**Floor-standing U-arm digital radiography stand**

**Who and why**
- Small hospitals and clinics with one X-ray room. One stand must serve standing patients and patients on a separate table 750 mm high.
- 200 a year.

**Movement**
- Ray height, arm level: 550 mm or lower to 1500 mm or higher.
- Source-to-image distance: 1000 to 1800 mm.
- Arm: level to upright, and 25° beyond each.
- Detector tilt: 40° each way. Tube: a quarter turn each way, by hand.
- Full lift within 20 s; any other driven movement within 40 s.
- Patients up to 600 mm across stand between tube and detector.

**Loads**
- Accessories: 7 kg on the collimator, 10 kg on the detector.
- A patient leans on the detector with 500 N; staff pull the handle with 250 N.

**Must fit**
- Flat panel 460 × 460 × 15 mm (ISO 4090), image field 430 mm square, removable grid.
- Tube housing 180 mm diameter, 478 mm long, 18 kg; collimator 5.4 kg.
- Two 75 kV cables from a separate generator.
- 230 V single phase, 1.2 kW.

**Room**
- Concrete floor, anchoring allowed. Footprint within 1.0 × 1.0 m.
- Fixed column under 2.3 m; whole stand under 700 kg.
- Indoors, wiped with disinfectant.

**Safety**
- Loss of power, or of any one drive part, must not let arm or tube drop.
- The lift stops when the arm meets 200 N.
- 25 mm for fingers at the ends of the lift (ISO 13854).
- Driven parts stay 100 mm off the floor.

**Maker**
- A sheet-metal and machine shop that buys in its drives and imaging parts. No steel moulds or press dies at this volume.

---

**Weight that hangs far out**

A patient 600 mm across needs 300 mm on each side of the ray, and hoses and knobs need room behind that. I put the ray 800 mm in front of the column's face. The arm is a straight beam, its middle 135 mm in front of that face, with detector and tube cantilevered forward from it. One beam keeps them in line; two separate carriages would have to be aligned at every height.

My first weights, still to be checked on a scale, are carriage 19 kg, beam with drives and ballast 108, slide and tube support 30, tube head 33, detector 39: 229 kg, or 246 with accessories.

Lifting 246 kg takes 2.4 kN. A 400 W servo on an 80:1 worm box, held to 45 N m, gives 45 × 3 × 0.95 / 0.0607 m = 2.1 kN through a 3:1 chain stage, so it can't lift the arm alone. I add ten steel slabs inside the column, about 155 kg. The lift then needs (246 − 155) × 9.81 = 0.89 kN. The counterweight stays lighter than the arm, which keeps the drive chains pulled one way. Two 08B chains carry the arm; either alone sees 2.4 kN against a breaking load of 17.8 kN. The drive chains are doubled too.

**Getting past a closed front**

A slot down the column's face would be the short way to the arm, but it faces the patient. I close the front with a panel that carries the height scales. The carriage is a frame round it: one 20 mm aluminium plate behind, one in front, and a 12 mm cheek at each side. The side slots end 45 mm beyond the carriage when it touches its buffers.

Tube, detector and accessories, 89 kg, hang 0.88 m in front of the rails: 0.77 kN m. Beam and slide bring it to about 1.1. Four size-25 blocks, 150 mm apart in height, take 1.1 / 0.15 / 2 = 3.7 kN each, about a tenth of their static rating. Welding would twist the rails' seats, so the 10 mm web gets them milled 1.5 mm deep afterwards.

**Turning the arm**

There are 75 mm between panel and beam, too little for two spaced bearings. One crossed-roller ring, 25 mm deep, takes the whole moment.

Five trim weights in the beam's tail balance the arm at a source distance of about 1300 mm. At 1800 the slide and head stand 0.49 m further out: 63 × 9.81 × 0.49 = 300 N m, and 7 kg on a tube turned to point down, 1.22 m out, adds 84. A worm box on the axis, held to 82 N m, wouldn't do. Its pinion walks round a fixed ring gear instead, 110 teeth to 17, for 82 × 6.47 × 0.95 = 500 N m.

The beam is 180 × 120 × 5 hollow section. The hub would load its back wall alone, so two 8 mm ribs lead the moment into all four walls. I estimate 98 MPa at the hub's weld and 142 at the hatch corners, to be confirmed with strain gauges.

**Distance and angles**

With the arm upright the slide weighs (63 + 7) × 9.81 = 0.69 kN. A belt along the beam would drop it if it broke. I use a 20 × 5 ball screw with its own spring brake; the motor gives 0.48 × 32/15 × 2π / 0.005 × 0.82 = 1.05 kN.

The tube swivels on an axle 37 mm from the focus, by the head's centre of mass, so a hand can turn it. Seven kilograms on the collimator ask 7 × 9.81 × 0.264 = 18 N m. Two nested disc springs press with 2600 N on a lining and a bronze lip, for about 28 N m. An index pin catches every 45°.

The detector tilts on a 35 mm axle in two tapered roller bearings. A 500 N lean and 49 kg of weight, both at 0.51 m, combine to 350 N m there, or 84 MPa. The stem beyond is 60 × 4 tube. An 8 mm steel plate carries the panel. The front plate is 6 mm phenolic laminate, since a metal one would absorb more of the rays; it has 36 mm behind it to flex into.

**Shapes for two hundred a year**

Steel covers and the column's plates are laser-cut, and bent where they need it, so no press dies are made. Rounded covers are 3 mm ABS, vacuum formed over simple moulds, which asks for draft and no undercuts. The dome is deeper than it need be: about 120 mm behind the neck block is empty. Plates that hold bearings are milled aluminium. The hub's face and pilot are milled after welding, in one set-up with the pinion drive's bore, because that fixes the gear mesh. Rails, gearboxes, motors with their brakes, drivers and power supplies are bought; the control board and the key board are my own.

**Cables and building order**

The 75 kV cables hang in a 72 mm split hose from column to tube support. Its loop is 1960 mm and I estimate a need of 1880 at the worst pose. Those 80 mm are too few for an estimate: the need has to be measured before the length is fixed. A 40 mm hose feeds the arm and detector. Windows in the column's foot pass the 75 kV plugs.

The column is welded, milled and railed first; then come counterweight, head shaft, carriage and electrics. The arm is built on a bench and slid onto lugs on the cheeks, which carry it while the screws go in. Detector, tube and covers follow. Hatches in the beam reach the motor plugs, and the rear cover opens the electrics.

**Against the brief**

- Ray height: met, 480 to 1680 mm. Source distance: met, 1000 to 1800.
- Arm: met, −30 to +120°. Tilt: met, ±45°. Tube: met, ±90°.
- Times: met at rated speed. Lift 1200 / 79 = 15 s; arm 150 / 4.6 = 33 s; tilt 21 s; slide 10 s.
- Patient width: met by the frame, whose nearest part between collimator and detector, the tube support, stays over 400 mm from the ray. With the hub at 1310 mm the hose loop passes about 410 mm from the ray; how it hangs at other heights is to be tested.
- Table: met only if its top is less than 90 mm thick. Upright, the beam's tail stops the hub at about 1140 mm, so the detector's face is 660 mm high. Is the buyer's thinner?
- Accessories: met; the arm drive has the least margin, 500 against 384 N m.
- Lean: met at the middle, with the axle's 84 MPa against a yield of at least 215. Missed at the field's edge: 500 × 0.215 = 108 N m, and the loaded detector's own weight adds up to about 18. That exceeds the tilt box's continuous 80 and its short-term 120. The tilt axle needs a spring brake of 150 N m, a fifth above the 126 that lean and weight make, and a longer, wider housing. Low in the field the lean also turns the arm: 300 + 65 + 108 = 473 N m with the collimator loaded. That is too near the drive's 500 on unchecked weights, so the hub needs a spring brake that also closes at rest and holds it.
- Handle: 125 N per leg, at most 0.3 m away, gives up to 33 MPa in the 30 × 2 tube, which yields at about 200: met there. The 3 mm carrier's stiffness is to be tested.
- Panel, tube and collimator: met. The port's 63 mm window passes the whole field at 1000 mm. The cables wait for their hose's length. Grid: met; its 12.8 mm handle slides out through a 14 mm slot.
- Supply: the motors total 810 W, but both power supplies at full output would draw more than 1.2 kW. The control board therefore moves one axis at a time, 400 W at most. The draw is to be measured.
- Footprint: met, 889 × 883 mm. Column: met, 2045 mm. Anchors: six M12; their pull, with a lean at the field's top of 500 × (1.68 + 0.215) = 948 N m, has to be worked out for the buyer's concrete.
- Mass: met. The summed estimates come to about 600 kg.
- Disinfectant: powder coat and paint, to be tested on the formed ABS.
- Dropping: met for power loss, a broken chain, and a belt that breaks at rest. If the belt breaks on the move, the upright slide runs until the screw's brake is switched to close: to be tested. Missed for single parts, such as the lift's worm wheel, the arm's pinion or the ball nut. Lift rail, hub and SID rail need spring brakes that close when a load outruns its motor, sized for the catch and not just for 2.4 kN, 473 N m and 0.69 kN. The lift rails must be longer and the hub wider to take theirs.
- Contact: load cells under the head shaft trip at 150 N. But 17 kg of accessories alone shift their reading by at least 167 N, so the monitor must be zeroed before each move, which its window limits don't do; then it is to be tested. The cells feel vertical force only. Sideways a stop on contact is missed, except at the beam's end, which has a bumper. The tube head, the detector and the slide's outer end need bumpers too, clear of the rays and of where a patient leans; their shapes and the way of their leads have to be worked out.
- Fingers: met, with 51 mm at the limit switches. If a switch fails, 45 mm are left as the buffer touches. The buffer's own 20 mm are part of that: without them a squeezed buffer would leave less than 25, and with them 25 are left even if it is squeezed flat.
- Floor: missed by both hoses. With the arm level and lowest the 75 kV cables' loop touches the floor: 1095 mm down, 323 across and 284 up make 1702, and it is 1960 long. A spring balancer must lift it clear; its place, its pull and the way of its line have to be worked out and tested. The arm's 40 mm hose, about 1400 long, needs one too. With the arm turned 30° up and the hub at 680 mm it leaves the beam 263 mm up, 417 across from its clamp; in a half circle of 208 mm radius it hangs to (1095 + 263 + 1.14 × 208 − 1400) / 2 − 20 = 78 mm. Everything else the controller holds 120 mm up, to be tested. It can't see the hand-turned tube's angle, so it takes the head as a disc of 350 mm radius round the swivel's axle. The collimator's rails reach 295 mm, which leaves 55 for accessories, and with the arm level and lowest the disc is 480 − 350 = 130 mm up.
- Ceiling: upright at 1800 mm, the slide's cover reaches 2.7 m even at the lowest hub that the limit allows. The controller keeps 120 mm below a ceiling height set on site. Under about 2.83 m that shortens the source distance with the arm upright, and under about 2.48 m the arm can't stand upright at all. How high are the buyer's rooms? Lower ones need a shorter beam and slide.

The model that follows doesn't have the spring brakes for tilt, lift, hub and SID rail, the further bumpers, the two hoses' balancers or the load monitor's zeroing yet. All of them hold up its release.

design.py (build123d, millimetres) builds the pieces and their assembly, and ends with product, the parts list, where each made piece names the folder of its shop programs. Part 1 of 5:

FILE: design.py
"""Floor-standing straight-arm digital radiography stand: lift, arm rotation, SID slide, tube swivel, detector tilt."""

import math
from functools import cache

from build123d import *


# ---------------------------------------------------------------- Axes
HUB_Z, HUB_LOW, HUB_HIGH = 1310, 480, 1680      # height of the arm's axis: as drawn, lowest, highest
TURN_RANGE = (-30, 120)                         # + raises the tube
RAY_Y, FOCUS_X, FACE_X = -800, 765, -480        # central ray, focal spot, detector face
SID_MIN, SID_MAX = 1000, 1800
SWIVEL, TILT = 90, 45
OVERRUN, TURN_OVERRUN = 6, 4                    # mm and degrees from a limit switch to its stop
TILT_X, IMAGE_X = -585, -67                     # tilt axis; image plane, from the detector's face

# ---------------------------------------------------------------- Base and column, from the floor
BASE_T = 15
BASE_HALF = [(185, -285, 80), (275, -388, 70), (455, -388, 95), (362, 495, 70)]
ANCHOR_HALF = [(380, -235), (345, 105), (300, 440)]
FOOT_T, FOOT_X, FOOT_FRONT, FOOT_BACK = 10, 192, -6, 374
FOOT_TOP = BASE_T + FOOT_T
COLUMN_X, COLUMN_TOP = 157, 2045
SIDE_T, SIDE_FRONT, COLUMN_BACK, LIP = 4, 40, 339, 36
INSIDE_X = COLUMN_X - SIDE_T
FINGER_GAP = 25                                 # least gap against crushing to ISO 13854
LIP_GAP = (230, 1270)                           # lips cut away for weight and tray
WEB_Y, WEB_T, GUSSET_T = 76, 10, 6
WEB_WINDOWS = [(90, 370), *((z, z + 250) for z in range(520, 1600, 290))]
HEAD_Z, HEAD_T = 1885, 10
HEAD_TOP = HEAD_Z + HEAD_T
COVER_T = 1.2
PANEL_X, PANEL_RETURN, PANEL_R, PANEL_Z = 154, 13, 3, (48, 1955)
STIFFENER, STIFFENER_Z = (43, 55, 75, 14), (100, 1870)                  # half widths of crown, opening and feet, height
SCALE_X, SCALE_Z, SCALE_STEP, TICK, MAIN_TICK, MARK_W, MARK_DEPTH = 128, 550, 10, 22, 52, 2, 0.25
CAP_X, CAP_FRONT, CAP_Z = 164, -8, 1920
SKIRT_FOOT, SKIRT_TOP, SKIRT_Z = (226, -147, 436), (168, -6, COLUMN_BACK), 93   # half width, front, back
REAR_Z = (126, CAP_Z - 2)
BRACKET_T, BRACKET_HOLE_Z = 4, 42
CLAMP_Y, CLAMP_Z, CUFF_Y, CUFF_Z = 110, 1095, 284, 85
PLUG_PASS, PLUG_PASS_Y = (100, 72), 268         # lets a 75 kV plug through a side wall
PENDANT, PENDANT_AT = (62, 150, 24), (270, 1290)
BIG_HOSE, SMALL_HOSE, BUNDLE = 72, 40, 50
BIG_CLAMP, SMALL_CLAMP = (100, 66, 62), (62, 42, 43)    # ring diameter, stand-off, screws off centre
END_CLAMP, END_CLAMP_AT = (84, 46, 24), 300             # under the tube support
BUNDLE_CLAMP, BUNDLE_X = (60, 32, 40), -110
BUNDLE_Z, APRON_CUFF_X, CUFF_THREAD, GLAND_THREAD = FOOT_TOP + BUNDLE_CLAMP[1], -60, 32, 16
ARCH_FLANGE, ARCH_HOLE = (76, 56, 6), 30

# ---------------------------------------------------------------- Lift
RAIL_PITCH = 60
HG25 = dict(w=23, h=22, screw=6, sink=9, block_w=48, block_l=84, block_h=40, across=35, along=35, thread=8)
HG20 = dict(w=20, h=17.5, screw=5, sink=8.5, block_w=44, block_l=77.5, block_h=30, across=32, along=36, thread=6)
LIFT_RAIL_X, LIFT_RAIL_Z, LIFT_RAIL_L, LIFT_BLOCK_Z = 110, 340, 1480, 75
RAIL_SEAT, SEAT_W = 1.5, 28                     # milled into the web once the column is welded
LIFT_RAIL_Y = WEB_Y + RAIL_SEAT
CHAIN_PITCH, ROLLER_D, TOOTH_W = 12.7, 8.51, 7  # chain 08B-1 to ISO 606
CHAIN_INNER_W = 7.75                            # between its inner plates, b1 of ISO 606
BIG_TEETH, SMALL_TEETH = 30, 10
DRIVE_LINKS, BIG_WRAP, SMALL_WRAP = 42, 18, 4   # a drive chain's links; its rollers that lie in each sprocket
SPROCKET_R, DRIVE_R = (CHAIN_PITCH / 2 / math.sin(math.pi / n) for n in (BIG_TEETH, SMALL_TEETH))
SHAFT_Y, SHAFT_Z, SHAFT_D, JOURNAL_D, SHAFT_SHOULDER = 115, 1970, 30, 25, 108
CHAIN_X, DRIVE_X, HUB_L = 50, 76, 23
LIFT_BOX_Y = SHAFT_Y + 133.5                    # 42 links
FRONT_STRAND, REAR_STRAND = SHAFT_Y - SPROCKET_R, SHAFT_Y + SPROCKET_R
BLOCK_T, BLOCK_FOOT, BLOCK_BOLT = 24, 15, 56
CELL_L, CELL_H, CELL_BOLT = 146, 25, 20         # load cell under each bearing block
CELL_TOP = HEAD_TOP + CELL_H
SLAB, SLABS, WEIGHT_LOW = (270, 150, 50), 10, 80
WEIGHT_Z = WEIGHT_LOW + HUB_HIGH - HUB_Z
WEIGHT_TOP = WEIGHT_Z + SLABS * SLAB[2]
GUIDE_X, GUIDE_Y, GUIDE_D, BUSH_D, BUSH_HEAD, BUSHED_SLABS = 114, 200, 20, 25, 3, (1, SLABS - 1)
LUG_X, LUG_T, LUG_Z = 72, 30, 20
BUFFER_D, BUFFER_L, SHELF, SHELF_SINK = 25, 20, (52, 36, 36), 7
BOX_HALF, BOX_W, BOX_OFFSET, BOX_PCD, BOX_BORE, BOX_THREAD = 60, 87, 50, 85, 25, 12     # worm box NMRV050
BOX_SPIGOT, SPIGOT_L = 70, 2.5                  # its h8 spigot on each face
BOX_HUB = BOX_W + 2 * SPIGOT_L
MOTOR_BRACKET_T = 6
TRAY_Y, TRAY_T, TRAY_Z = 260, 1.5, (250, 1250)
CONTROL_BOARD, CONTROL_AT, BOARD_T = (150, 100), (45, 520), 1.6
SENSOR, SENSOR_HOLE, SENSOR_SEAT, GROMMET_HOLE = (20, 32, 8), 9, 4.5, 16

# ---------------------------------------------------------------- Carriage and hub, heights from the arm's axis
CARRIAGE_X, CARRIAGE_Z, PLATE_T, CHEEK_T = 160, 120, 20, 12
CARRIAGE_BACK = LIFT_RAIL_Y - HG25["block_h"]
LUG_BACK = CARRIAGE_BACK + LUG_T
CHEEK_LUG, CHEEK_NOTCH = (24, 7), 13            # the lugs that carry the arm: height, reach; depth of their notches
CARRIAGE_FRONT, HUB_PLATE_BACK = CARRIAGE_BACK - PLATE_T, -5
HUB_PLATE_FRONT = HUB_PLATE_BACK - PLATE_T
RING_ID, RING_OD, RING_W, INNER_PCD, OUTER_PCD = 90, 210, 25, 112, 187  # crossed-roller ring RU148
RING_BACK = HUB_PLATE_FRONT + 4
RING_FRONT = RING_BACK - RING_W
MODULE, GEAR_TEETH, PINION_TEETH, GEAR_W, GEAR_LIP, BACKLASH = 2, 110, 17, 21, 2, 0.12
PINION_X = -MODULE * (GEAR_TEETH + PINION_TEETH) / 2
HUB_D, HUB_COVER_D, HUB_COVER_DEPTH = 138, 308, 47
STOP_R, STOP_PIN, STOP_SEAT, DOG = 82, (10, 26), 9.97, (14, 8, 16)
SEAT = 0.02                                     # interference of a bearing ring
WALL, GLUE_LINE, POWDER = 3, 0.15, 0.08         # formed covers: their wall, and what lies under them

# ---------------------------------------------------------------- Arm and slide
BEAM_H, BEAM_W, BEAM_T, BEAM_R = 180, 120, 5, 8
BEAM_X, BEAM_BACK = (-962, 1195), -75
BEAM_FRONT, BEAM_Y = BEAM_BACK - BEAM_W, BEAM_BACK - BEAM_W / 2
TRIM_T, TRIMS, TRIM_PLAY, PLUG_T, PLUG_PLAY, END_BUMPER = 50, 5, 6, 12, 4, 25
ARCH_X, BEAM_HOSE_X = -330, -672
HATCH, HATCH_COVER, HATCH_T, TURN_HATCH, TILT_HATCH = (240, 76), (272, 96), 1.5, (70, BEAM_Y), (-400, 34)
RIB_X, RIB_T, RIB_PLAY, RIB_CORNER = (-30, 70), 8, 1, 6                 # cross ribs in front of the hub
RIB_NOTCH_Y, RIB_NOTCH_Z, RIB_WINDOW_Y, RIB_WINDOW_Z, RIB_R = (-175, -91), -15, (-143, -93), 58, 12
SID_RAIL_X, SID_RAIL_L, SID_RAIL_Z, SID_BLOCKS = 92, 1095, 55, (450, 650)
PAD_W, PAD_BAR, PAD_T, PAD_SHOULDER = 25, 5, 3, 3                       # bars under the rails, milled once they are welded on
PAD_X = (SID_RAIL_X - 2, SID_RAIL_X + SID_RAIL_L + 2)
SID_RAIL_Y = BEAM_FRONT - PAD_T
RAIL_CLEAR = SID_RAIL_Y - 21                    # what slides over the rails stays in front of this
SLIDE_BACK, SLIDE_T, SLIDE_X, SLIDE_LOW = SID_RAIL_Y - HG20["block_h"], 15, (102, 982), -79
SLIDE_FRONT = SLIDE_BACK - SLIDE_T
SLEEVE_X, SLEEVE_FRONT, SLEEVE_BACK, SLEEVE_T = (82, 1080), -265, -80, 1.5
SLEEVE_TOP, SLEEVE_SEAM, SLEEVE_LOW = 95, -34, -130
BACK_WALL_X, BACK_WALL_Y = 560, -69.5           # from here on the sleeve is shut behind the beam
BORDER_W, BORDER_T = 12, 2.5
NOTCH_L, NOTCH_Z, KNOB_X = 55, (5, 44), 293
SCREW_Y, SCREW_Z, SCREW_D, SCREW_LEAD = -231, -104, 20, 5
IDLE_T, BULKHEAD_T, BUMPER = 16, 24, (-150, -108)
NUT_L, NUT_D, NUT_PCD, NUT_FLANGE, NUT_BRACKET_L = 41, 36, 47, 10, 28    # ball nut SFU2005
BELT_PITCH, MOTOR_TEETH, SCREW_TEETH, PULLEY_W = 3, 15, 32, 16          # HTD 3M
BULKHEAD_X = SLIDE_X[1] + BULKHEAD_T
PULLEY_X, MOTOR_X, GUARD_X, GUARD_T = BULKHEAD_X + 6, BULKHEAD_X - 6, BULKHEAD_X + 31, 1.6
RETAINER_T, SPACER_L, BRAKE_PLATE_T, BRAKE_D, BRAKE_L, BRAKE_PCD = 3, 30, 4, 46, 26, 38
BRAKE_X = BULKHEAD_X + RETAINER_T + SPACER_L + BRAKE_PLATE_T
SUPPORT, SUPPORT_T, SUPPORT_ANGLE, SUPPORT_END, FLANGE_T = 100, 4, 42, -593, 10
ROOT_X, ROOT_Y = 422, SLIDE_FRONT - FLANGE_T
SWIVEL_X = ROOT_X + (ROOT_Y - SUPPORT_END) * math.tan(math.radians(SUPPORT_ANGLE))      # by the head's centre of mass
SUPPORT_HALF = SUPPORT / 2 / math.cos(math.radians(SUPPORT_ANGLE))
HANGER_X, HANGER_Y = 385, -170                  # hose clamp under the sleeve
NOSE_BACK, NOSE_L, NOSE_D, NOSE_PCD, NOSE_BORE = SUPPORT_END - FLANGE_T, 72, 90, 110, 46
AXLE_D, BUSH_LIP, AXLE_FLANGE, AXLE_PCD, PEG_R = 40, 3, 10, 64, 35
INDEX_Y, INDEX_THREAD, INDEX_PIN, INDEX_STEP, INDEX_OUT = 38, 16, 8, 45, 7
AXLE_END, AXLE_FLATS, BRAKE_RING, LINING_T, PRESSURE_T, SPRING_H = 25, 21, 54, 2, 4, 2          # the swivel's friction brake
SPRING_T, SPRINGS = 1.25, 2                     # its disc springs lie nested
SPRING_STACK = SPRING_H + (SPRINGS - 1) * SPRING_T
NOSE_FRONT = NOSE_BACK - NOSE_L

# ---------------------------------------------------------------- Tube head, from the focal spot
TUBE_D, TUBE_L, TUBE_CAP = 180, 478, 24
BAND_D, BAND_Z, BAND_W = 174, 60, 20
HORN_X, HORN_Z, PORT_X, PORT_PCD = 112, 165, -96, 78
PORT_D, PORT_L, PORT_WINDOW = 98, 40, 63        # the window passes a field of 460 square at SID 1000
CRADLE_BACK = NOSE_FRONT - BUSH_LIP - AXLE_FLANGE - RAY_Y
SADDLE_Y, SADDLE_LUG, BAND_SCREW_X = 100, 50, 104
COLLIMATOR_X, COLLIMATOR_Y, COLLIMATOR_Z = (-301, -137), 95, 93
DIAL_X, DIAL_Z, COLLAR_SCREW_X, COLLAR_D, COLLIMATOR_WINDOW = -201, 63, -125, 124, 66
KEYPAD_Y, KEYPAD_RIM, KEYPAD_LIP, KEYPAD_SCOOP, SCOOP_R = -185, -40, -163, 128, 40
KEYPAD_LEFT, KEYPAD_HALF, KEYPAD_FLARE, KEYPAD_DRAFT = -73, 119, 15, 17
KEYPAD_RIGHT, KEYPAD_SWEEP, KEYPAD_ROUND = 196, 420, 60
CARRIER_Y, CARRIER_T, STANDOFF_L, POST_X = -155, 3, 12, 75
KEY_BOARD_Y = CARRIER_Y - STANDOFF_L
KEYS = {"Inner": [(-46, 73, 4), (3, 77, 4), (3, 117, 4), (-44, 106, 22)],
        "Middle": [(13, 78, 4), (54, 84, 4), (54, 129, 4), (13, 119, 4)],
        "Outer": [(62, 85, 4), (97, 91, 24), (104, 141, 4), (62, 131, 4)]}
KEY_CENTRES = {"Inner": (-20, 93), "Middle": (33, 102), "Outer": (80, 111)}
KEY_RECESS, RECESS_DEPTH = [(-46, 71, 4), (97, 89, 24), (104, 141, 4), (-44, 106, 22)], 1
KEY_TRAVEL = 0.3
LAMPS = [(-28 + 34 * k, 0) for k in range(5)]
STOP_Y, STOP_TAB_X, STOP_HOLE = -125, 176, 24
BAR_D, BAR_WALL, BAR_R = 30, 2, 40
BAR_Y = CARRIER_Y + BAR_D / 2
BAR_END, BAR_Z, BAR_PLUG = -34, 86, (25, 84)                            # behind the shell
BAR_HALF = [(BAR_END, BAR_Z), (114, BAR_Z), (68, 222), (-138, 142)]

# ---------------------------------------------------------------- Detector, from the middle of its face
HOUSING_Y, HOUSING_Z, HOUSING_R, WINDOW = 260, 290, 60, 430
FRAME_DEPTH, FRAME_EDGE, COVER_DRAFT = 38, 9, 3
GRIP_Z, GRIP_RAMP, GRIP_DEPTH = 108, 28, 22     # finger recess at the grid slot
BEZEL_X, BEZEL_BACK, BEZEL_Z, SLOT_X, SLOT_Z = -76, -232, 246, (-57, -43), 238
BAND_X, CREASE = -108, 0.4                      # where band meets dome; inside, the crease lies this share of a wall nearer the rim
DOME = [(BAND_X, 256, 286, 60), (-150, 243, 265, 88), (-195, 221, 234, 122), (-230, 196, 202, 147), (-260, 166, 166, 160)]
DOME_X, DOME_RUN_OUT = DOME[-1][0], (-266, 136, 136, 133)
END_CAP = [(174, -10), (152, 12, 14), (124, 17, 10), (116, 54, 14)]     # radius, height over the dome, edge radius
CHASSIS_X, CHASSIS_T = -80, 8
CHASSIS_BACK = CHASSIS_X - CHASSIS_T
CHASSIS_Y, CHASSIS_Z = (-242, 250), 276
GRID_X, GRID_T, GRID_Z, GRID_RAIL_TOP, FLARE_L = -48, 5, 235, -40, 30
RECEPTOR, FLAT_PANEL_T, CHAMBER_T = 460, 15, 6                          # cassette size 17 x 17 inch to ISO 4090
CHAMBER_X = CHASSIS_X + FLAT_PANEL_T
FRONT_PLATE_X, FRONT_PLATE_W, FACE_FRAME_T = (-9.5, -3.5), 450, 1.5
NECK_Y, NECK_W, NECK_Z, NECK_HOSE = (175, 262), 50, (-80, 143), 112
HOUSING_L, HOUSING_D, TAPER_ID, TAPER_OD, TAPER_W, STEM_D, HOUSING_SINK = 96, 108, 35, 62, 18, 60, 11
TILT_STOP_R, TILT_DOG, TILT_SENSOR_Z, TILT_TARGET = 42, (47, 8, 22), 54, (10, 4)
NECK_X, NECK_MIDDLE = TILT_X - FACE_X, CHASSIS_BACK - NECK_W / 2
BEZEL_NOTCH = ((BEZEL_X - 1, -20), (-BEZEL_Z - 1, BEZEL_Z + 1), 10)
NECK_NOTCH, DOME_OPENING = ((CHASSIS_BACK - NECK_W - 3, -20), (NECK_Z[0] - 3, NECK_Z[1] + 3), 10), 200
STEM_START, STEM_END = BEAM_FRONT - HOUSING_L - 26, RAY_Y + NECK_Y[1] + FLANGE_T

SID = FOCUS_X - FACE_X - IMAGE_X
SID_RANGE = (SID_MIN - SID - OVERRUN, SID_MAX - SID + OVERRUN)
LOWEST, HIGHEST = HUB_LOW - OVERRUN, HUB_HIGH + OVERRUN
LIFT_RANGE = (LOWEST - HUB_Z, HIGHEST - HUB_Z)
TILT_ENDS = (-TILT - TURN_OVERRUN, TILT + TURN_OVERRUN)
NUT_X = SLIDE_X[0] + BUFFER_L + SID_RANGE[1]

CLEAR = {3: 3.4, 4: 4.5, 5: 5.5, 6: 6.6, 8: 9, 10: 11, 12: 13.5}        # ISO 273 medium
SINK = {4: 8, 5: 10, 6: 11, 8: 15, 10: 18}
CLINCH_HOLE = 5.4                                                       # for an M4 clinch nut
PITCH = {3: 0.5, 4: 0.7, 5: 0.8, 6: 1, 8: 1.25, 10: 1.5, 12: 1.75}


# ================================================================ Sketch and feature helpers
AXES = {"x": Vector(1, 0, 0), "y": Vector(0, 1, 0), "z": Vector(0, 0, 1)}
CUT = Mode.SUBTRACT


def plane(axis, at):
    """The sketch plane square to an axis: "x" has (y, z), "y" has (x, z), "z" has (x, y)."""
    return {"x": Plane.YZ.offset(at), "y": Plane.XZ.offset(-at), "z": Plane.XY.offset(at)}[axis]


def grid(us, vs):
    return [(u, v) for u in us for v in vs]


def both(size, about=0):
    return (about - size, about + size)


def polar(r, angle, centre=(0, 0)):
    return (centre[0] + r * math.cos(math.radians(angle)), centre[1] + r * math.sin(math.radians(angle)))


def bolt_circle(d, count, start=0, centre=(0, 0)):
    return [polar(d / 2, start + 360 * k / count, centre) for k in range(count)]


def left_too(half):
    """A half outline and its mirror image across the second axis."""
    return [*half, *((-u, *rest) for u, *rest in reversed(half))]


def below_too(half):
    return [*half, *((u, -v, *rest) for u, v, *rest in reversed(half))]


def outline(points):
    """A polygon; a third number rounds that corner."""
    corners, spots = [Vector(p[0], p[1]) for p in points], []
    for k, corner in enumerate(corners):
        r = points[k][2] if len(points[k]) > 2 else 0
        back, on = ((corners[n % len(corners)] - corner).normalized() for n in (k - 1, k + 1))
        half = math.acos(max(-1, back.dot(on))) / 2
        arc = r and [corner + back * (r / math.tan(half)), corner + (back + on).normalized() * (r / math.sin(half) - r), corner + on * (r / math.tan(half))]
        spots.append(arc or [corner])
    edges = []
    for spot, after in zip(spots, spots[1:] + spots[:1]):
        edges += [Edge.make_three_point_arc(*spot)] if len(spot) == 3 else []
        edges += [Edge.make_line(spot[-1], after[0])] if (after[0] - spot[-1]).length > 1e-6 else []
    return Face(Wire(edges))


def oblong(us, vs, r=0):
    return outline([(us[0], vs[0], r), (us[1], vs[0], r), (us[1], vs[1], r), (us[0], vs[1], r)])


def shifted(points, by):
    """The polygon with every side moved to its left; rounded corners keep their centres."""
    out = []
    for k, p in enumerate(points):
        a, b, c = (Vector(q[0], q[1]) for q in (points[k - 1], p, points[(k + 1) % len(points)]))
        n, m = (AXES["z"].cross(way.normalized()) for way in (b - a, c - b))
        moved = b + (n + m) * (by / (1 + n.dot(m)))
        out.append((moved.X, moved.Y, p[2] - by * math.copysign(1, n.cross(m).Z) if len(p) > 2 and p[2] else 0))
    return out


def bent(line, t, r):
    """The section of a bent sheet: thickness t to the left of a line, inside radius r."""
    spots = [Vector(*p) for p in line]
    lefts = [AXES["z"].cross((b - a).normalized()) for a, b in zip(spots, spots[1:])]
    near, far = [], []
    for spot, n, m in zip(spots, lefts[:1] + lefts, lefts + lefts[-1:]):
        turn, other = n.cross(m).Z, spot + (n + m) * (t / (1 + n.dot(m)))
        radii = (0, 0) if abs(turn) < 1e-9 else (r + t, r) if turn > 0 else (r, r + t)
        near.append((spot.X, spot.Y, radii[0]))
        far.append((other.X, other.Y, radii[1]))
    return outline(near + far[::-1])


def pad(sketch, axis, a, b, mode=Mode.ADD):
    extrude(plane(axis, a) * sketch, amount=b - a, dir=AXES[axis], mode=mode)


def block(xs, ys, zs, mode=Mode.ADD):
    pad(oblong(xs, ys), "z", *zs, mode)


def rods(axis, points, d, a, b, mode=Mode.ADD):
    with Locations(*[plane(axis, (a + b) / 2).location * Pos(*p) for p in points]):
        Cylinder(d / 2, abs(b - a), mode=mode)


def holes(axis, points, d, a, b):
    rods(axis, points, d, a, b, CUT)


def bored(axis, points, size, a, b, depth=None):
    """Screw holes from a to b, counterbored at a for socket heads."""
    holes(axis, points, CLEAR[size], a, b)
    holes(axis, points, SINK[size], a, a + math.copysign(depth or size + 1, b - a))


def facing(axis, points, at, way):
    """Places at the points whose z looks along the axis (way 1) or against it (-1)."""
    flat = plane(axis, at)
    return [Plane(flat.from_local_coords(Vector(*p)), x_dir=flat.x_dir, z_dir=AXES[axis] * way).location for p in points]


def lead_in(axis, points, d, at, way, size=1):
    """Chamfers the mouths of holes in a face that looks that way; countersinks, if the size is a head's."""
    with Locations(*facing(axis, points, at, way)):
        Cone(d / 2, d / 2 + size, size, align=(Align.CENTER, Align.CENTER, Align.MAX), mode=CUT)


def countersunk(axis, points, size, a, b):
    """Screw holes from a to b, countersunk at a for ISO 10642."""
    holes(axis, points, CLEAR[size], a, b)
    lead_in(axis, points, CLEAR[size], a, math.copysign(1, a - b), (2.24 * size - CLEAR[size]) / 2)


def spun(profile, mode=Mode.ADD):
    """Revolves (radius, z) points about z."""
    revolve(Plane.XZ * outline(profile), Axis.Z, mode=mode)


def tube_profile(inner, outer, a, b):
    return [(inner / 2, a), (outer / 2, a), (outer / 2, b), (inner / 2, b)]


def key_seat(shaft_d, w, zs, depth):
    """A DIN 6885 seat on the +x side of a shaft along z."""
    pad(oblong(both(w / 2), zs, w / 2), "x", shaft_d / 2 - depth, shaft_d / 2, CUT)


def folded(t, r, *panels):
    """A sheet folded from panels, each given by the corners of its outer face; a later panel hangs by its first side on an earlier one."""
    faces = [Face(Wire.make_polygon(p)) for p in panels]
    middle = sum((f.center() for f in faces), Vector()) / len(faces)
    outs = [f.normal_at() * math.copysign(1, f.normal_at().dot(f.center() - middle)) for f in faces]
    bends = []
    for k, panel in enumerate(panels[1:], 1):
        a, b = Vector(panel[0]), Vector(panel[1])
        on = next(i for i in range(k) if all(abs((p - Vector(panels[i][0])).dot(outs[i])) < 1e-6 for p in (a, b)))
        way, centre = outs[on].cross(outs[k]).normalized(), a - (outs[on] + outs[k]) * ((r + t) / (1 + outs[on].dot(outs[k])))
        for i in (on, k):
            start = centre + outs[i] * (r + t)
            reach = (a - start).normalized() * (r + t) * 3
            faces[i] = faces[i].cut(Face(Wire.make_polygon([start - way * 3000, start + way * 3000, start + way * 3000 + reach, start - way * 3000 + reach]))).face()
        bends.append((on, k, centre, way))
    for face, out in zip(faces, outs):
        extrude(face, amount=t, dir=-out)
    for on, k, centre, way in bends:
        ends = [[(Vector(v) - centre).dot(way) for v in faces[i].vertices() if abs((Vector(v) - centre).dot(way.cross(outs[i]))) < 1e-5] for i in (on, k)]
        a, b = (centre + way * s for s in (max(map(min, ends)), min(map(max, ends))))
        cut = Face(Wire.make_polygon([a + outs[on] * r, b + outs[on] * r, b + outs[on] * (r + t), a + outs[on] * (r + t)]))
        revolve(cut, Axis(centre, way), outs[on].get_angle(outs[k]))


def spur(teeth, phase=0):
    """Involute teeth, 20 degrees; one is centred on the phase angle."""
    pitch_r, pressure = MODULE * teeth / 2, math.radians(20)
    base, root, tip = pitch_r * math.cos(pressure), pitch_r - 1.25 * MODULE, pitch_r + MODULE
    involute = lambda a: math.tan(a) - a
    half = lambda r: math.degrees((math.pi * MODULE / 2 - BACKLASH) / 2 / pitch_r + involute(pressure) - involute(math.acos(min(base / r, 1))))
    low, edges = max(base, root), []
    for k in range(teeth):
        at, radii = phase + 360 * k / teeth, [low, (low + tip) / 2, tip]
        edges += [Edge.make_three_point_arc(*(polar(r, at + side * half(r)) for r in radii)) for side in (-1, 1)]
        edges += [Edge.make_line(polar(root, at + side * half(low)), polar(low, at + side * half(low))) for side in (-1, 1) if low > root]
        edges.append(Edge.make_three_point_arc(*(polar(tip, at + side * half(tip)) for side in (-1, 0, 1))))
        edges.append(Edge.make_three_point_arc(polar(root, at + half(low)), polar(root, at + 180 / teeth), polar(root, at + 360 / teeth - half(low))))
    return Face(Wire.combine(edges)[0])


# ================================================================ Hole patterns that two pieces share
ANCHORS = left_too(ANCHOR_HALF)
FOOT_HOLES = grid(both(176), (55, 145, 235, 355))
SKIRT_HOLES = grid(both(186), (416,))
BRACKET_X = both(70)
BRACKET_HOLES = grid(BRACKET_X, (28,))
PANEL_HOLES = grid(BRACKET_X, (FOOT_TOP + BRACKET_HOLE_Z, HEAD_TOP + BRACKET_HOLE_Z))
LIP_X = both(COLUMN_X - LIP + 9)
CAP_HOLES, REAR_HOLES, APRON_HOLES = grid(LIP_X, (1945, 2015)), grid(LIP_X, (150, 210, 1300, 1590, 1895)), grid(LIP_X, (112,))
TRAY_HOLES = grid((TRAY_Y - 17,), (300, 750, 1200))
GUIDES = grid(both(GUIDE_X), (GUIDE_Y,))
GUIDE_SCREWS = grid(both(GUIDE_X), (GUIDE_Y + 18,))                     # their washers hold the guide tubes down
TIE_RODS = grid(both(CHAIN_X), (REAR_STRAND,))
BLOCK_HOLES = grid(both(SHAFT_SHOULDER + BLOCK_T / 2), both(BLOCK_BOLT, SHAFT_Y))
CELLS = grid(both(SHAFT_SHOULDER + BLOCK_T / 2), (SHAFT_Y,))
CELL_HOLES = [(x, v) for x, y in CELLS for v in both(CELL_BOLT, y)]
MOTOR_BRACKET_SLOTS = grid((-76,), both(35))
MOTOR_BRACKET_HOLES = [(x, LIFT_BOX_Y + y) for x, y in left_too(MOTOR_BRACKET_SLOTS)]
SHELVES = ((LOWEST - LUG_Z - BUFFER_L, 1), (HIGHEST + LUG_Z + BUFFER_L, -1))  # height, and the way it looks
SHELF_HOLES = grid(both(15), (-12,))
WEB_SHELF_HOLES = [(x, z + way * drop) for z, way in SHELVES for x, drop in SHELF_HOLES]
LIFT_SENSORS = grid((0,), (HUB_LOW - LUG_Z, HUB_HIGH + LUG_Z))
LIFT_BLOCKS = grid(both(LIFT_RAIL_X), both(LIFT_BLOCK_Z))
LIFT_BLOCK_HOLES = [p for x, z in LIFT_BLOCKS for p in grid(both(HG25["across"] / 2, x), both(HG25["along"] / 2, z))]
LUG_HOLES = grid(both(22), (0,))
CHEEK_Z = (-100, -45, 45, 100)
CHEEK_HOLES = grid((HUB_PLATE_BACK - PLATE_T / 2, CARRIAGE_BACK - PLATE_T / 2), CHEEK_Z)
INNER_HOLES, OUTER_HOLES = bolt_circle(INNER_PCD, 12, 15), bolt_circle(OUTER_PCD, 12)
BOX_HOLES = bolt_circle(BOX_PCD, 4, 45)
TURN_BOX_HOLES, TILT_BOX_HOLES = (bolt_circle(BOX_PCD, 4, 45, (x, 0)) for x in (PINION_X, TILT_X))
DOG_ANGLE, TURN_ENDS = math.degrees(math.asin((DOG[2] + STOP_PIN[0]) / 2 / STOP_R)), (TURN_RANGE[0] - TURN_OVERRUN, TURN_RANGE[1] + TURN_OVERRUN)
TURN_STOPS = [polar(STOP_R, TURN_ENDS[0] - DOG_ANGLE), polar(STOP_R, TURN_ENDS[1] + DOG_ANGLE)]
TURN_SENSORS, BEAM_GROMMET, TILT_GROMMET = grid((127,), both(17)), (100, 0), (BEAM_HOSE_X, 0)
TURN_TARGETS = [tuple(Vector(p).rotate(Axis.Z, end))[:2] for p, end in zip(TURN_SENSORS, TURN_ENDS)]    # each covers its switch at the stop
TILT_STOPS = [polar(TILT_STOP_R, 180 + s * (TILT_ENDS[1] + math.degrees(math.asin((TILT_DOG[2] + STOP_PIN[0]) / 2 / TILT_STOP_R)))) for s in (-1, 1)]
FOOT_EARTH, BEAM_EARTH = (100, 322), (100, 34)
BUNDLE_HOLES, END_CLAMP_HOLES = grid((BUNDLE_X,), both(BUNDLE_CLAMP[2], CUFF_Y)), grid(both(END_CLAMP[2], END_CLAMP_AT), (0,))
CUFF_HOLES = grid(both(40, PLUG_PASS_Y), both(PLUG_PASS[1] / 2 + 8, CUFF_Z))
ARCH_HOLES = grid(both(ARCH_FLANGE[0] / 2 - 8), both(ARCH_FLANGE[1] / 2 - 8))
HATCH_HOLES = grid(both(HATCH_COVER[0] / 2 - 8), both(30))
HUB_COVER_HOLES = [(-112, 62), (-112, -62), (112, 62), (112, -62)]
TRIM_X = BEAM_X[0] + PLUG_T
TRIM_HOLES = grid([TRIM_X + (k + 0.5) * TRIM_T for k in range(TRIMS)], both(55))
PLUG_HOLES = grid((BEAM_X[1] - PLUG_T / 2, BEAM_X[0] + PLUG_T / 2), both(55))
TOOLING_HOLES = grid((BEAM_X[0] + 30, BEAM_X[1] - 30), both(25))        # hold the beam on the machine's table
SID_BLOCK_HOLES = [p for x, z in grid(SID_BLOCKS, both(SID_RAIL_Z)) for p in grid(both(HG20["along"] / 2, x), both(HG20["across"] / 2, z))]
NUT_HOLES = [polar(NUT_PCD / 2, a, (SCREW_Y, SCREW_Z)) for a in (45, 135, 225, 315)]
NUT_BRACKET_HOLES = grid(both(7.5, NUT_X + NUT_BRACKET_L / 2), (-175, -120))
IDLE_HOLES = grid((SLIDE_BACK - SLIDE_T / 2,), (-52, -28))
BULKHEAD_HOLES = grid((SLIDE_BACK - SLIDE_T / 2,), (-56, -40, 44, 78))
RETAINER_HOLES = grid(both(22, SCREW_Y), (SCREW_Z,))
SPACER_HOLES, BRAKE_HOLES, BRAKE_LEAD = grid(both(24), both(16)), bolt_circle(BRAKE_PCD, 3, 90), (-252, 58)
SID_MOTOR_HOLES = grid(both(23.57, SCREW_Y), both(23.57))               # NEMA 23
GUARD_HOLES = grid((-254,), (-72, -38))
SID_SENSORS = grid((SLIDE_X[0] + BUFFER_L + OVERRUN - NUT_FLANGE + 1, SLIDE_X[1] - BUFFER_L - OVERRUN), (SLIDE_BACK - SLIDE_T / 2,))
SID_SENSOR_HOLES, SID_SENSOR_Z = [(u, y) for x, y in SID_SENSORS for u in both(SENSOR_HOLE, x)], SLIDE_LOW + SENSOR[2]
ROOT_HOLES = grid((ROOT_X - 75, ROOT_X - 20, ROOT_X + 75), both(64))
UPPER_HOLES = grid((190, 440, 690, 940), (SLIDE_BACK - SLIDE_T / 2,))
LOWER_HOLES = grid((SLIDE_X[0] - IDLE_T / 2, SLIDE_X[1] + BULKHEAD_T / 2), (-185, -110))
HANGER_HOLES = grid(both(BIG_CLAMP[2], HANGER_X), (HANGER_Y,))
NOSE_HOLES, AXLE_HOLES = bolt_circle(NOSE_PCD, 4, 45), bolt_circle(AXLE_PCD, 6)
CRADLE_HOLES = [(SWIVEL_X - FOCUS_X + x, z) for x, z in AXLE_HOLES]
SADDLE_HOLES = grid(both(58), both(BAND_Z))
POSTS = grid(both(POST_X), both(BAND_Z))
PORT_HOLES = bolt_circle(PORT_PCD, 4)
BOSSES = below_too([(-56, 88), (42, 135)])
KEY_BOARD_HOLES = below_too([(-26, 38), (6, 96), (56, 106), (100, 38)])
BAR_SCREWS = (12, 72)       # from the bar's end
BAR_HOLES = below_too([(BAR_END + s, BAR_Z) for s in BAR_SCREWS])
NECK_HOLES = grid((188, 230), (-60, 10, 80))
STEM_HOLES, STEM_DOWELS = grid(both(13, NECK_MIDDLE - NECK_X), both(64)), grid((NECK_MIDDLE - NECK_X,), both(44))
FRAME_POSTS = grid(both(150), both(263))
GRID_RAIL_HOLES = grid((-190, 0, 190), both(GRID_Z + 10))
CHAMBER_HOLES = grid(both(170), both(222))
DOME_HOLES = [(-232, 106), (-232, -106), (232, 166), (232, -106)]
SENSOR_LEAD, PANEL_LEAD = (239, 205), (110, 150)
CATCH = (240, -145)
CATCH_HOLES = grid(CATCH[:1], both(13, CATCH[1]))
SLEEVE_GROMMET, WEB_GROMMETS = (600, -60), [(x + 28, z) for x, z in LIFT_SENSORS]
CONTROL_HOLES = grid((0, *both(CONTROL_BOARD[0] / 2 - 5)), both(CONTROL_BOARD[1] / 2 - 5))
# Plugs on the two boards, each in its board's own x and y
CONTROL_PLUGS = {"Supply": [(55, -36)], "Driver": grid(range(-50, 23, 24), (-36,)), "Screw brake": [(-58, 36)], "Turn switch": grid((-40, -28), (36,)),
                 "SID switch": grid((-14, -2), (36,)), "Keypad": [(16, 36)], "Field lamp": [(33, 36)], "Lift switch": grid((47, 59), (36,)),
                 "Tilt switch": grid((47, 59), (14,)), "Console": [(66, -12)], "Safety relay": [(-66, 15)], "Pendant": [(-66, -15)]}
KEY_PLUG = (45, -14)
# Bought electrics on the tray: width, length, height, and the middle of each copy
ELECTRICS = {"Motor supply": (100, 237, 41, [(-60, 1080)]), "Logic supply": (62, 220, 31, [(60, 1080)]),
             "Servo driver": (76, 118, 34, grid(both(60), (690, 850))), "Contactor": (45, 58, 54, grid((-118, -66), (520,))),
             "Mains filter": (52, 85, 40, [(-90, 385)]), "Base connector": (43, 120, 45, [(0, 345)]), "Fuse block": (56, 100, 40, [(56, 345)]),
             "Safety relay": (45, 100, 45, [(113, 345)]), "Load monitor": (36, 90, 30, [(122, 1080)])}
UNIT_HOLES = [(x, z) for _, length, _, places in ELECTRICS.values() for x, middle in places for z in both(length / 2 + 8, middle)]


def rail_holes(length):
    count = int((length - 30) // RAIL_PITCH) + 1
    return [(length - (count - 1) * RAIL_PITCH) / 2 + k * RAIL_PITCH for k in range(count)]


def sensor_holes(places):
    return [(u, w) for u, v in places for w in both(SENSOR_HOLE, v)]


LIFT_RAIL_HOLES = grid(both(LIFT_RAIL_X), [LIFT_RAIL_Z + s for s in rail_holes(LIFT_RAIL_L)])
SID_RAIL_HOLES = grid([SID_RAIL_X + s for s in rail_holes(SID_RAIL_L)], both(SID_RAIL_Z))


# ================================================================ Column covers
@cache
def make_base_plate():
    with BuildPart() as part:
        pad(outline(left_too(BASE_HALF)), "z", 0, BASE_T)
        pad(oblong(both(88), (50, 330), 15), "z", 0, BASE_T, CUT)
        holes("z", ANCHORS, 15, 0, BASE_T)
        holes("z", FOOT_HOLES, 10, 0, BASE_T)
        holes("z", SKIRT_HOLES, 5, 0, BASE_T)
    return part.part


def scale_comb(side):
    """The outline of one engraved height scale: a spine with a tick at every step."""
    count, points = (HUB_HIGH - HUB_LOW) // SCALE_STEP, []
    for k in range(count + 1):
        z, tip = SCALE_Z + k * SCALE_STEP, SCALE_X - (TICK if k % 10 else MAIN_TICK)
        points += [(SCALE_X - MARK_W, z - MARK_W / 2), (tip, z - MARK_W / 2), (tip, z + MARK_W / 2), (SCALE_X - MARK_W, z + MARK_W / 2)]
    points = [(SCALE_X + 1, points[0][1]), *points[1:-1], (SCALE_X + 1, points[-1][1])]
    return [(side * x, z) for x, z in points]


@cache
def make_scale_panel():
    with BuildPart() as part:
        pad(bent([(-PANEL_X, PANEL_RETURN), (-PANEL_X, 0), (PANEL_X, 0), (PANEL_X, PANEL_RETURN)], COVER_T, PANEL_R), "z", *PANEL_Z)
        holes("y", PANEL_HOLES, CLEAR[4], 0, COVER_T)
        for side in (-1, 1):
            pad(outline(scale_comb(side)), "y", 0, MARK_DEPTH, CUT)
    return part.part


@cache
def make_panel_stiffener():
    """A hat section bonded behind the scale panel."""
    (crown, opening, feet, height), panel = STIFFENER, COVER_T + GLUE_LINE
    with BuildPart() as part:
        pad(bent(left_too([(-feet, panel), (-opening, panel), (-crown, height - COVER_T)]), COVER_T, PANEL_R), "z", *STIFFENER_Z)
    return part.part


@cache
def make_cap():
    x, front, back, top, gap = CAP_X, CAP_FRONT, COLUMN_BACK + COVER_T, COLUMN_TOP, 2 * COVER_T
    ends = [[(-x + 0.3, y, top), (x - 0.3, y, top), (x - 0.3, y, CAP_Z), (-x + 0.3, y, CAP_Z)] for y in (front, back)]
    sides = [[(s, front + gap, top), (s, back - gap, top), (s, back - gap, CAP_Z), (s, front + gap, CAP_Z)] for s in both(x)]
    with BuildPart() as part:
        folded(COVER_T, COVER_T, [(-x, front, top), (x, front, top), (x, back, top), (-x, back, top)], *ends, *sides)
        holes("y", CAP_HOLES, CLEAR[4], COLUMN_BACK, back)
    return part.part


@cache
def make_skirt():
    (fx, f0, f1), (tx, t0, t1), low = SKIRT_FOOT, SKIRT_TOP, BASE_T
    hem = Vector(fx, f0, low) + Vector(tx - fx, t0 - f0, SKIRT_Z - low) * (COVER_T / (SKIRT_Z - low))
    front = [(-hem.X, hem.Y, hem.Z), tuple(hem), (tx, t0, SKIRT_Z), (-tx, t0, SKIRT_Z)]
    sides = [[(s * fx, f0, low), (s * tx, t0, SKIRT_Z), (s * tx, t1, SKIRT_Z), (s * fx, f1, low)] for s in (-1, 1)]
    tabs = [[(s * fx, f1 - 34, low), (s * fx, f1 - 8, low), (s * 174, f1 - 8, low), (s * 174, f1 - 34, low)] for s in (-1, 1)]
    slope = Plane((-fx, CUFF_Y, low), x_dir=(0, -1, 0), z_dir=Vector(low - SKIRT_Z, 0, fx - tx).normalized())
    right = Plane((fx, CUFF_Y, low), x_dir=(0, 1, 0), z_dir=Vector(SKIRT_Z - low, 0, fx - tx).normalized())
    with BuildPart() as part:
        folded(COVER_T, COVER_T, front, *sides, *tabs)
        holes("z", SKIRT_HOLES, CLEAR[5], low, low + COVER_T)
        extrude(slope * oblong(both(BUNDLE / 2 + 5), (-20, 87), 12), amount=5, both=True, mode=CUT)
        extrude(right * oblong((-BIG_HOSE / 2 - 10, 200), (34, 140), 25), amount=5, both=True, mode=CUT)     # open behind, so that it comes off past the hose
    return part.part


def apron_middle(x=APRON_CUFF_X):
    """Where a hose or lead enters the apron, looking out of its outer face."""
    f1, t1 = SKIRT_FOOT[2], SKIRT_TOP[2]
    return Plane((x, (f1 + t1) / 2, (BASE_T + SKIRT_Z) / 2 + 1), x_dir=(1, 0, 0), z_dir=(0, SKIRT_Z - BASE_T, f1 - t1)).offset(COVER_T).location


@cache
def make_skirt_apron():
    """Closes the skirt behind."""
    (fx, _, f1), (tx, _, t1), low, face = SKIRT_FOOT, SKIRT_TOP, BASE_T + 1, COLUMN_BACK + COVER_T
    with BuildPart() as part:
        pad(bent([(t1, REAR_Z[0] - 1), (t1, SKIRT_Z + 1), (f1, low)], COVER_T, COVER_T), "x", -tx, tx)
        wing = [(tx, t1 + 3, SKIRT_Z + 1 - 3 * (SKIRT_Z - BASE_T) / (f1 - t1)), (fx, f1, low), (tx, f1, low)]
        for s in (-1, 1):
            extrude(Face(Wire.make_polygon([(s * x, y, z) for x, y, z in wing])), amount=COVER_T, dir=Vector(0, SKIRT_Z - BASE_T, f1 - t1).normalized())
        holes("y", APRON_HOLES, CLEAR[4], t1, face)
        for x, thread in ((APRON_CUFF_X, CUFF_THREAD), (-APRON_CUFF_X, GLAND_THREAD)):
            with Locations(apron_middle(x)):
                Cylinder(thread / 2 + 0.25, 10, mode=CUT)
    return part.part


@cache
def make_rear_cover():
    x, back = COLUMN_X + COVER_T + 0.5, COLUMN_BACK + COVER_T
    with BuildPart() as part:
        pad(bent([(x, back - 14), (x, back), (-x, back), (-x, back - 14)], COVER_T, PANEL_R), "z", *REAR_Z)
        holes("y", REAR_HOLES, CLEAR[4], COLUMN_BACK, back)
        with BuildSketch(plane("y", back)):
            with Locations((0, 420), (0, 1400)), GridLocations(76, 14, 3, 8):
                SlotOverall(60, 5)
        extrude(amount=COVER_T, mode=CUT)
    return part.part


# ================================================================ Arm covers
def hub_dish(inset):
    """The hub cover's outer body, or with an inset the room in it; z runs from the beam to the carriage."""
    r, past = HUB_COVER_D / 2 - inset, HUB_COVER_DEPTH + inset
    with BuildPart() as part:
        spun([(0, inset), (r - 2.5, inset, 7 - inset), (r, past), (0, past)])
    return part.part


def hub_opening():
    """Room for hub, stops, sensors and pinion, behind the beam."""
    with BuildSketch() as sketch:
        add(outline(below_too([(139.5, 37, 6), (118, 44, 8), (-118, 44, 8), (-143, 16, 8)])))
        Circle(STOP_R + 8)
    return sketch.face()


@cache
def make_hub_cover():
    with BuildPart() as part:
        add(hub_dish(0))
        add(hub_dish(WALL), mode=CUT)
        pad(hub_opening(), "z", 0, WALL, CUT)
        holes("z", HUB_COVER_HOLES, 6, 0, WALL)
    return part.part


def sleeve_ends(zs):
    """The two end flanges of a sleeve half; they stop short of the rails."""
    return [[(x, SLEEVE_FRONT, zs[0]), (x, SLEEVE_FRONT, zs[1]), (x, RAIL_CLEAR, zs[1]), (x, RAIL_CLEAR, zs[0])] for x in SLEEVE_X]


def support_window(grow=0):
    middle = ROOT_X + (ROOT_Y - SLEEVE_FRONT) * math.tan(math.radians(SUPPORT_ANGLE))
    return oblong(both(SUPPORT_HALF + 4 + grow, middle), both(SUPPORT / 2 + 3 + grow), 3)

def sleeve_openings():
    """Window for the tube support and hole for the lock knob, both on the seam."""
    pad(support_window(), "y", SLEEVE_FRONT, SLEEVE_FRONT + SLEEVE_T, CUT)
    holes("y", [(KNOB_X, SLEEVE_SEAM)], 11, SLEEVE_FRONT, SLEEVE_FRONT + SLEEVE_T)


@cache
def make_window_border(side):
    with BuildPart() as part:
        pad(support_window(BORDER_W), "y", SLEEVE_FRONT - BORDER_T, SLEEVE_FRONT)
        pad(support_window(), "y", SLEEVE_FRONT - BORDER_T, SLEEVE_FRONT, CUT)
        block(SLEEVE_X, (SLEEVE_FRONT - BORDER_T, SLEEVE_FRONT), (SLEEVE_SEAM + side * 0.5, -side * SLEEVE_TOP), CUT)
    return part.part


@cache
def make_upper_sleeve():
    (x0, x1), y, low, top = SLEEVE_X, SLEEVE_FRONT, SLEEVE_SEAM + 0.5, SLEEVE_TOP
    with BuildPart() as part:
        folded(SLEEVE_T, SLEEVE_T, [(x0, y, low), (x1, y, low), (x1, y, top), (x0, y, top)],
               [(x0, y, top), (x1, y, top), (x1, SLEEVE_BACK, top), (x0, SLEEVE_BACK, top)], *sleeve_ends((low, top - SLEEVE_T - 0.5)))
        pad(bent([(BACK_WALL_Y, low), (BACK_WALL_Y, top), (SLEEVE_BACK, top)], SLEEVE_T, SLEEVE_T), "x", BACK_WALL_X, x1)
        block((x0, x0 + NOTCH_L), (y, BEAM_FRONT), NOTCH_Z, CUT)
        sleeve_openings()
        holes("z", UPPER_HOLES, CLEAR[4], top - SLEEVE_T, top)
    return part.part


@cache
def make_lower_sleeve():
    (x0, x1), y, back, low, top = SLEEVE_X, SLEEVE_FRONT, SLEEVE_BACK - 10, SLEEVE_LOW, SLEEVE_SEAM - 0.5
    with BuildPart() as part:
        folded(SLEEVE_T, SLEEVE_T, [(x0, y, low), (x1, y, low), (x1, y, top), (x0, y, top)],
               [(x0, y, low), (x1, y, low), (x1, back, low), (x0, back, low)], *sleeve_ends((low + SLEEVE_T + 0.5, top)))
        for wall, height, xs in ((SLEEVE_BACK, -BEAM_H / 2 - 3, (x0, BACK_WALL_X - 3)), (BACK_WALL_Y, top, (BACK_WALL_X, x1))):
            pad(bent([(back, low), (wall, low), (wall, height)], SLEEVE_T, SLEEVE_T), "x", *xs)
        sleeve_openings()
        holes("z", LOWER_HOLES, CLEAR[5], low, low + SLEEVE_T)
        holes("z", HANGER_HOLES, CLINCH_HOLE, low, low + SLEEVE_T)
        holes("y", [SLEEVE_GROMMET], GROMMET_HOLE, y, y + SLEEVE_T)
    return part.part


# ================================================================ Keypad covers
def keypad_body(inset):
    """A flat face that rolls back on the tube's right, between two flaring sides."""
    face, rim, centre = KEYPAD_Y + inset, KEYPAD_RIM + inset, KEYPAD_RIGHT - KEYPAD_SWEEP
    flare, draft = math.tan(math.radians(KEYPAD_FLARE)), math.radians(KEYPAD_DRAFT)
    plan = below_too([(300, KEYPAD_HALF + (300 - KEYPAD_LEFT) * flare), (KEYPAD_LEFT, KEYPAD_HALF, 26)])
    with BuildPart() as part:
        loft([plane("y", y) * outline(shifted(plan, inset / math.cos(draft) - (y - KEYPAD_Y) * math.tan(draft))) for y in (KEYPAD_Y - 5, rim + 5)], ruled=True)
        sweep_r = [KEYPAD_SWEEP - inset + (y - KEYPAD_Y) / 14 for y in (face, rim)]
        section = outline([(centre, face), (centre + sweep_r[0], face, KEYPAD_ROUND - inset), (centre + sweep_r[1], rim), (centre, rim)])
        revolve(section.rotate(Axis((centre, 0, 0), (0, 1, 0)), -80), Axis((centre, 0, 0), (0, 1, 0)), 160, mode=Mode.INTERSECT)
        creases = [e for e in part.edges() if e.center().Y < rim - 1 and not smooth(part.part, e)]
        fillet(creases, 8 - inset)
    return part.part


def smooth(body, edge):
    a, b = (f.normal_at(edge.position_at(0.5)) for f in body.faces() if any(e.is_same(edge) for e in f.edges()))
    return a.dot(b) > 0.99


def key_outline(which, side, play=0):
    return outline([(x, side * z, r) for x, z, r in shifted(KEYS[which], -play)])


def key_recess(side):
    return outline([(x, side * z, r) for x, z, r in shifted(KEY_RECESS, -4)])


@cache
def make_keypad_shell():
    with BuildPart() as part:
        add(keypad_body(0))
        add(keypad_body(WALL), mode=CUT)
        pad(outline([(-150, KEYPAD_LIP), (KEYPAD_SCOOP, KEYPAD_LIP, SCOOP_R), (KEYPAD_SCOOP, 0), (-150, 0)]), "z", -300, 300, CUT)
        for which, side in grid(KEYS, (1, -1)):
            pad(key_outline(which, side, 0.6), "y", KEYPAD_Y, KEYPAD_Y + 10, CUT)
        for side in (1, -1):
            pad(key_recess(side), "y", KEYPAD_Y - 1, KEYPAD_Y + RECESS_DEPTH, CUT)
        holes("y", LAMPS, 6, KEYPAD_Y, KEYPAD_Y + 10)
        holes("x", [(STOP_Y, 0)], STOP_HOLE, STOP_TAB_X, KEYPAD_RIGHT + 20)
    return part.part


@cache
def make_handlebar():
    with BuildPart() as part:
        with BuildLine(Plane.XZ) as path:
            FilletPolyline(*below_too(BAR_HALF), radius=BAR_R)
        with BuildSketch(Plane(path.wire() @ 0, z_dir=path.wire() % 0)):
            Circle(BAR_D / 2)
            Circle(BAR_D / 2 - BAR_WALL, mode=CUT)
        sweep(path=path.wire())
        holes("y", BAR_HOLES, CLEAR[6], -BAR_D, 0)
    return part.part


# ================================================================ Detector covers
def housing_corners(y, z, r):
    return [(y, -z, r), (y, z, r), (-y, z, r), (-y, -z, r)]


def grip(y):
    """The finger recess in a near side that lies at y, from top to bottom."""
    return below_too([(y, GRIP_Z + GRIP_RAMP, 20), (y + GRIP_DEPTH, GRIP_Z, 20)])


def frame_body(inset):
    rim, slope = housing_corners(HOUSING_Y, HOUSING_Z, HOUSING_R), math.tan(math.radians(COVER_DRAFT))
    rim[3:3] = grip(-HOUSING_Y)
    with BuildPart() as part:
        loft([plane("x", x) * outline(shifted(rim, inset + (x + FRAME_DEPTH) * slope)) for x in (-FRAME_DEPTH - inset, -inset)], ruled=True)
        fillet(part.faces().sort_by(Axis.X)[-1].edges(), FRAME_EDGE - inset)
        with Locations(Pos(0, 0, HOUSING_Z) * Rot(0, -45, 0) * Pos(282, 0, 0)):     # chin rest
            Cylinder(300 + inset, 120, mode=CUT)
    return part.part


@cache
def make_detector_frame():
    with BuildPart() as part:
        add(frame_body(0))
        add(frame_body(WALL), mode=CUT)
        pad(oblong(both(WINDOW / 2), both(WINDOW / 2), 4), "x", -WALL, 0, CUT)
    return part.part


@cache
def make_slot_bezel():
    near, back = -HOUSING_Y - 3, BEZEL_BACK
    with BuildPart() as part:
        pad(outline(below_too([(-FRAME_DEPTH - GLUE_LINE, BEZEL_Z), (BEZEL_X, BEZEL_Z, 10)])), "y", near, back)
        pad(outline([(near - 10, GRIP_Z + 60), (near, GRIP_Z + 60), *grip(near), (near, -GRIP_Z - 60), (near - 10, -GRIP_Z - 60)]), "x", BEZEL_X + 4, -FRAME_DEPTH, CUT)
        pad(oblong(SLOT_X, both(SLOT_Z), 5.5), "y", near, back, CUT)
    return part.part


def dome_body(inset):
    """A band with draft, then a dome that turns from a rounded square into a circle."""
    def row(k):
        x, *sizes = DOME[k]
        before, after = DOME[max(k - 1, 0)], [*DOME, DOME_RUN_OUT][k + 1]
        reach = lambda r: (r[1], r[2], (r[1] + r[2] - 2 * r[3]) / math.sqrt(2) + r[3])
        dy, dz, corner = (inset * math.hypot(1, (a - b) / (before[0] - after[0])) if k else inset for a, b in zip(reach(before), reach(after)))
        r = sizes[2] + (corner - (dy + dz) / math.sqrt(2)) / (math.sqrt(2) - 1)
        return plane("x", x if k else x + CREASE * inset) * outline(housing_corners(sizes[0] - dy, sizes[1] - dz, r))
    rim = plane("x", -FRAME_DEPTH - 0.5 + inset) * outline(shifted(housing_corners(HOUSING_Y, HOUSING_Z, HOUSING_R), inset))
    with BuildPart() as part:
        loft([row(k) for k in range(len(DOME))])
        loft([rim, row(0)], ruled=True)
        block((DOME_X - 10, DOME_X + inset), both(300), both(300), CUT)
    return part.part


@cache
def make_dome():
    with BuildPart() as part:
        add(dome_body(0))
        add(dome_body(WALL), mode=CUT)
        holes("x", [(0, 0)], DOME_OPENING, DOME_X, DOME_X + WALL)
        holes("x", DOME_HOLES, 10, DOME_X, BAND_X)
        pad(oblong(*BEZEL_NOTCH), "y", -HOUSING_Y - 5, BEZEL_BACK + 5, CUT)
        pad(oblong(*NECK_NOTCH), "y", NECK_Y[0], HOUSING_Y + 5, CUT)
    return part.part


def end_cap_body(inset):
    """z runs from the dome's end outward."""
    profile = [(0, END_CAP[0][1]), *END_CAP, (0, END_CAP[-1][1])]
    with BuildPart() as part:
        moved = shifted(profile, inset)
        spun([(0, moved[0][1]), *moved[1:-1], (0, moved[-1][1])])
        block(both(300), both(300), (-30, -inset), CUT)
    return part.part


@cache
def make_end_cap():
    with BuildPart() as part:
        add(end_cap_body(0))
        add(end_cap_body(WALL), mode=CUT)
    return part.part


# ================================================================ Tube and collimator, bought
@cache
def make_tube_housing():
    r, band, end = TUBE_D / 2, BAND_D / 2, TUBE_L / 2 - TUBE_CAP
    seat = both(BAND_W / 2 + 0.1, BAND_Z)
    with BuildPart() as part:
        spun(below_too([(0, end - 5), (80, end - 5), (80, end), (r - 1, end), (r - 1, seat[1]), (band, seat[1]), (band, seat[0]), (r, seat[0])]))
        rods("x", [(0, 0)], PORT_D, PORT_X, 0)
        holes("x", PORT_HOLES, 6, PORT_X, PORT_X + 14)
        pad(oblong(both(24), both(24), 4), "x", PORT_X, PORT_X + 4, CUT)
        rods("x", [(-14, 175)], 10, -r - 1, 0)      # oil screw
        pad(hexagon(4).translate((-14, 175)), "x", -r - 1, -r + 2, CUT)
        rods("x", grid((0,), both(HORN_Z)), 72, 0, HORN_X)
        holes("x", grid((0,), both(HORN_Z)), 40, HORN_X - 52, HORN_X)       # three-pin 75 kV sockets to IEC 60526
    return part.part


@cache
def make_tube_end():
    with BuildPart() as part:
        spun([(0, -5), (80, -5), (80, 0), (TUBE_D / 2, 0), (TUBE_D / 2, TUBE_CAP, 8), (0, TUBE_CAP)])
    return part.part


@cache
def make_collimator():
    (x0, x1), y, z, lip = COLLIMATOR_X, COLLIMATOR_Y, COLLIMATOR_Z, COLLIMATOR_WINDOW + 4
    with BuildPart() as part:
        pad(oblong((x0, x1), (-y + 1.5, y), 1.5), "z", -z, z)
        rods("x", [(0, 0)], COLLAR_D, x1, x1 + 19)
        holes("x", [(0, 0)], PORT_D + 0.1, x1, x1 + 19)
        block((x1 - 3, x1), both(PORT_WINDOW / 2), both(PORT_WINDOW / 2), CUT)
        holes("y", [(COLLAR_SCREW_X, 0)], 6, *both(COLLAR_D / 2))
        for s in (-1, 1):       # accessory rails
            pad(outline([(x0 - deep, s * (lip + up)) for deep, up in ((0, 20), (14, 20), (14, 0), (11, 0), (11, 8), (8, 8), (8, 0), (5, 0), (5, 8), (0, 8))]), "y", -y + 8, y - 8)
        rods("x", grid(both(72), both(lip + 14)), 9, x0 - 17, x0 - 14)
        block((x0, x0 + 2), both(COLLIMATOR_WINDOW), both(COLLIMATOR_WINDOW), CUT)
    return part.part


@cache
def make_collimator_window():
    x0, across = COLLIMATOR_X[0], both(COLLIMATOR_WINDOW)
    with BuildPart() as part:
        block((x0, x0 + 2), across, across)
        block((x0, x0 + 0.4), across, both(0.6), CUT)
        block((x0, x0 + 0.4), both(0.6), across, CUT)
    return part.part


@cache
def make_collimator_face():
    (x0, x1), y, z = COLLIMATOR_X, -COLLIMATOR_Y, COLLIMATOR_Z - 1
    with BuildPart() as part:
        block((x0 + 2, x1 - 2), (y, y + 1.5), both(z))
        with BuildSketch(plane("y", y)):
            for side in (-1, 1):
                for r in (28, 35, 42):      # field size scales
                    add(Pos(DIAL_X, side * DIAL_Z) * Rot(0, 0, -side * 90) * dial_arc(r))
            with Locations((x1 - 11, 0)):
                Rectangle(1.2, 2 * z)
        extrude(amount=-0.5, mode=CUT)
        rods("y", [(DIAL_X + 24, 0)], 15, y - 7, y)     # lamp button
        holes("y", [(DIAL_X - 5, 0)], 10, y, y + 0.8)
        block((x1 - 9, x1 - 3), (y, y + 1), both(17), CUT)      # mouth and tab of the measuring tape
        block((x1 - 7, x1 - 5), (y - 4, y + 1), both(8))
    return part.part
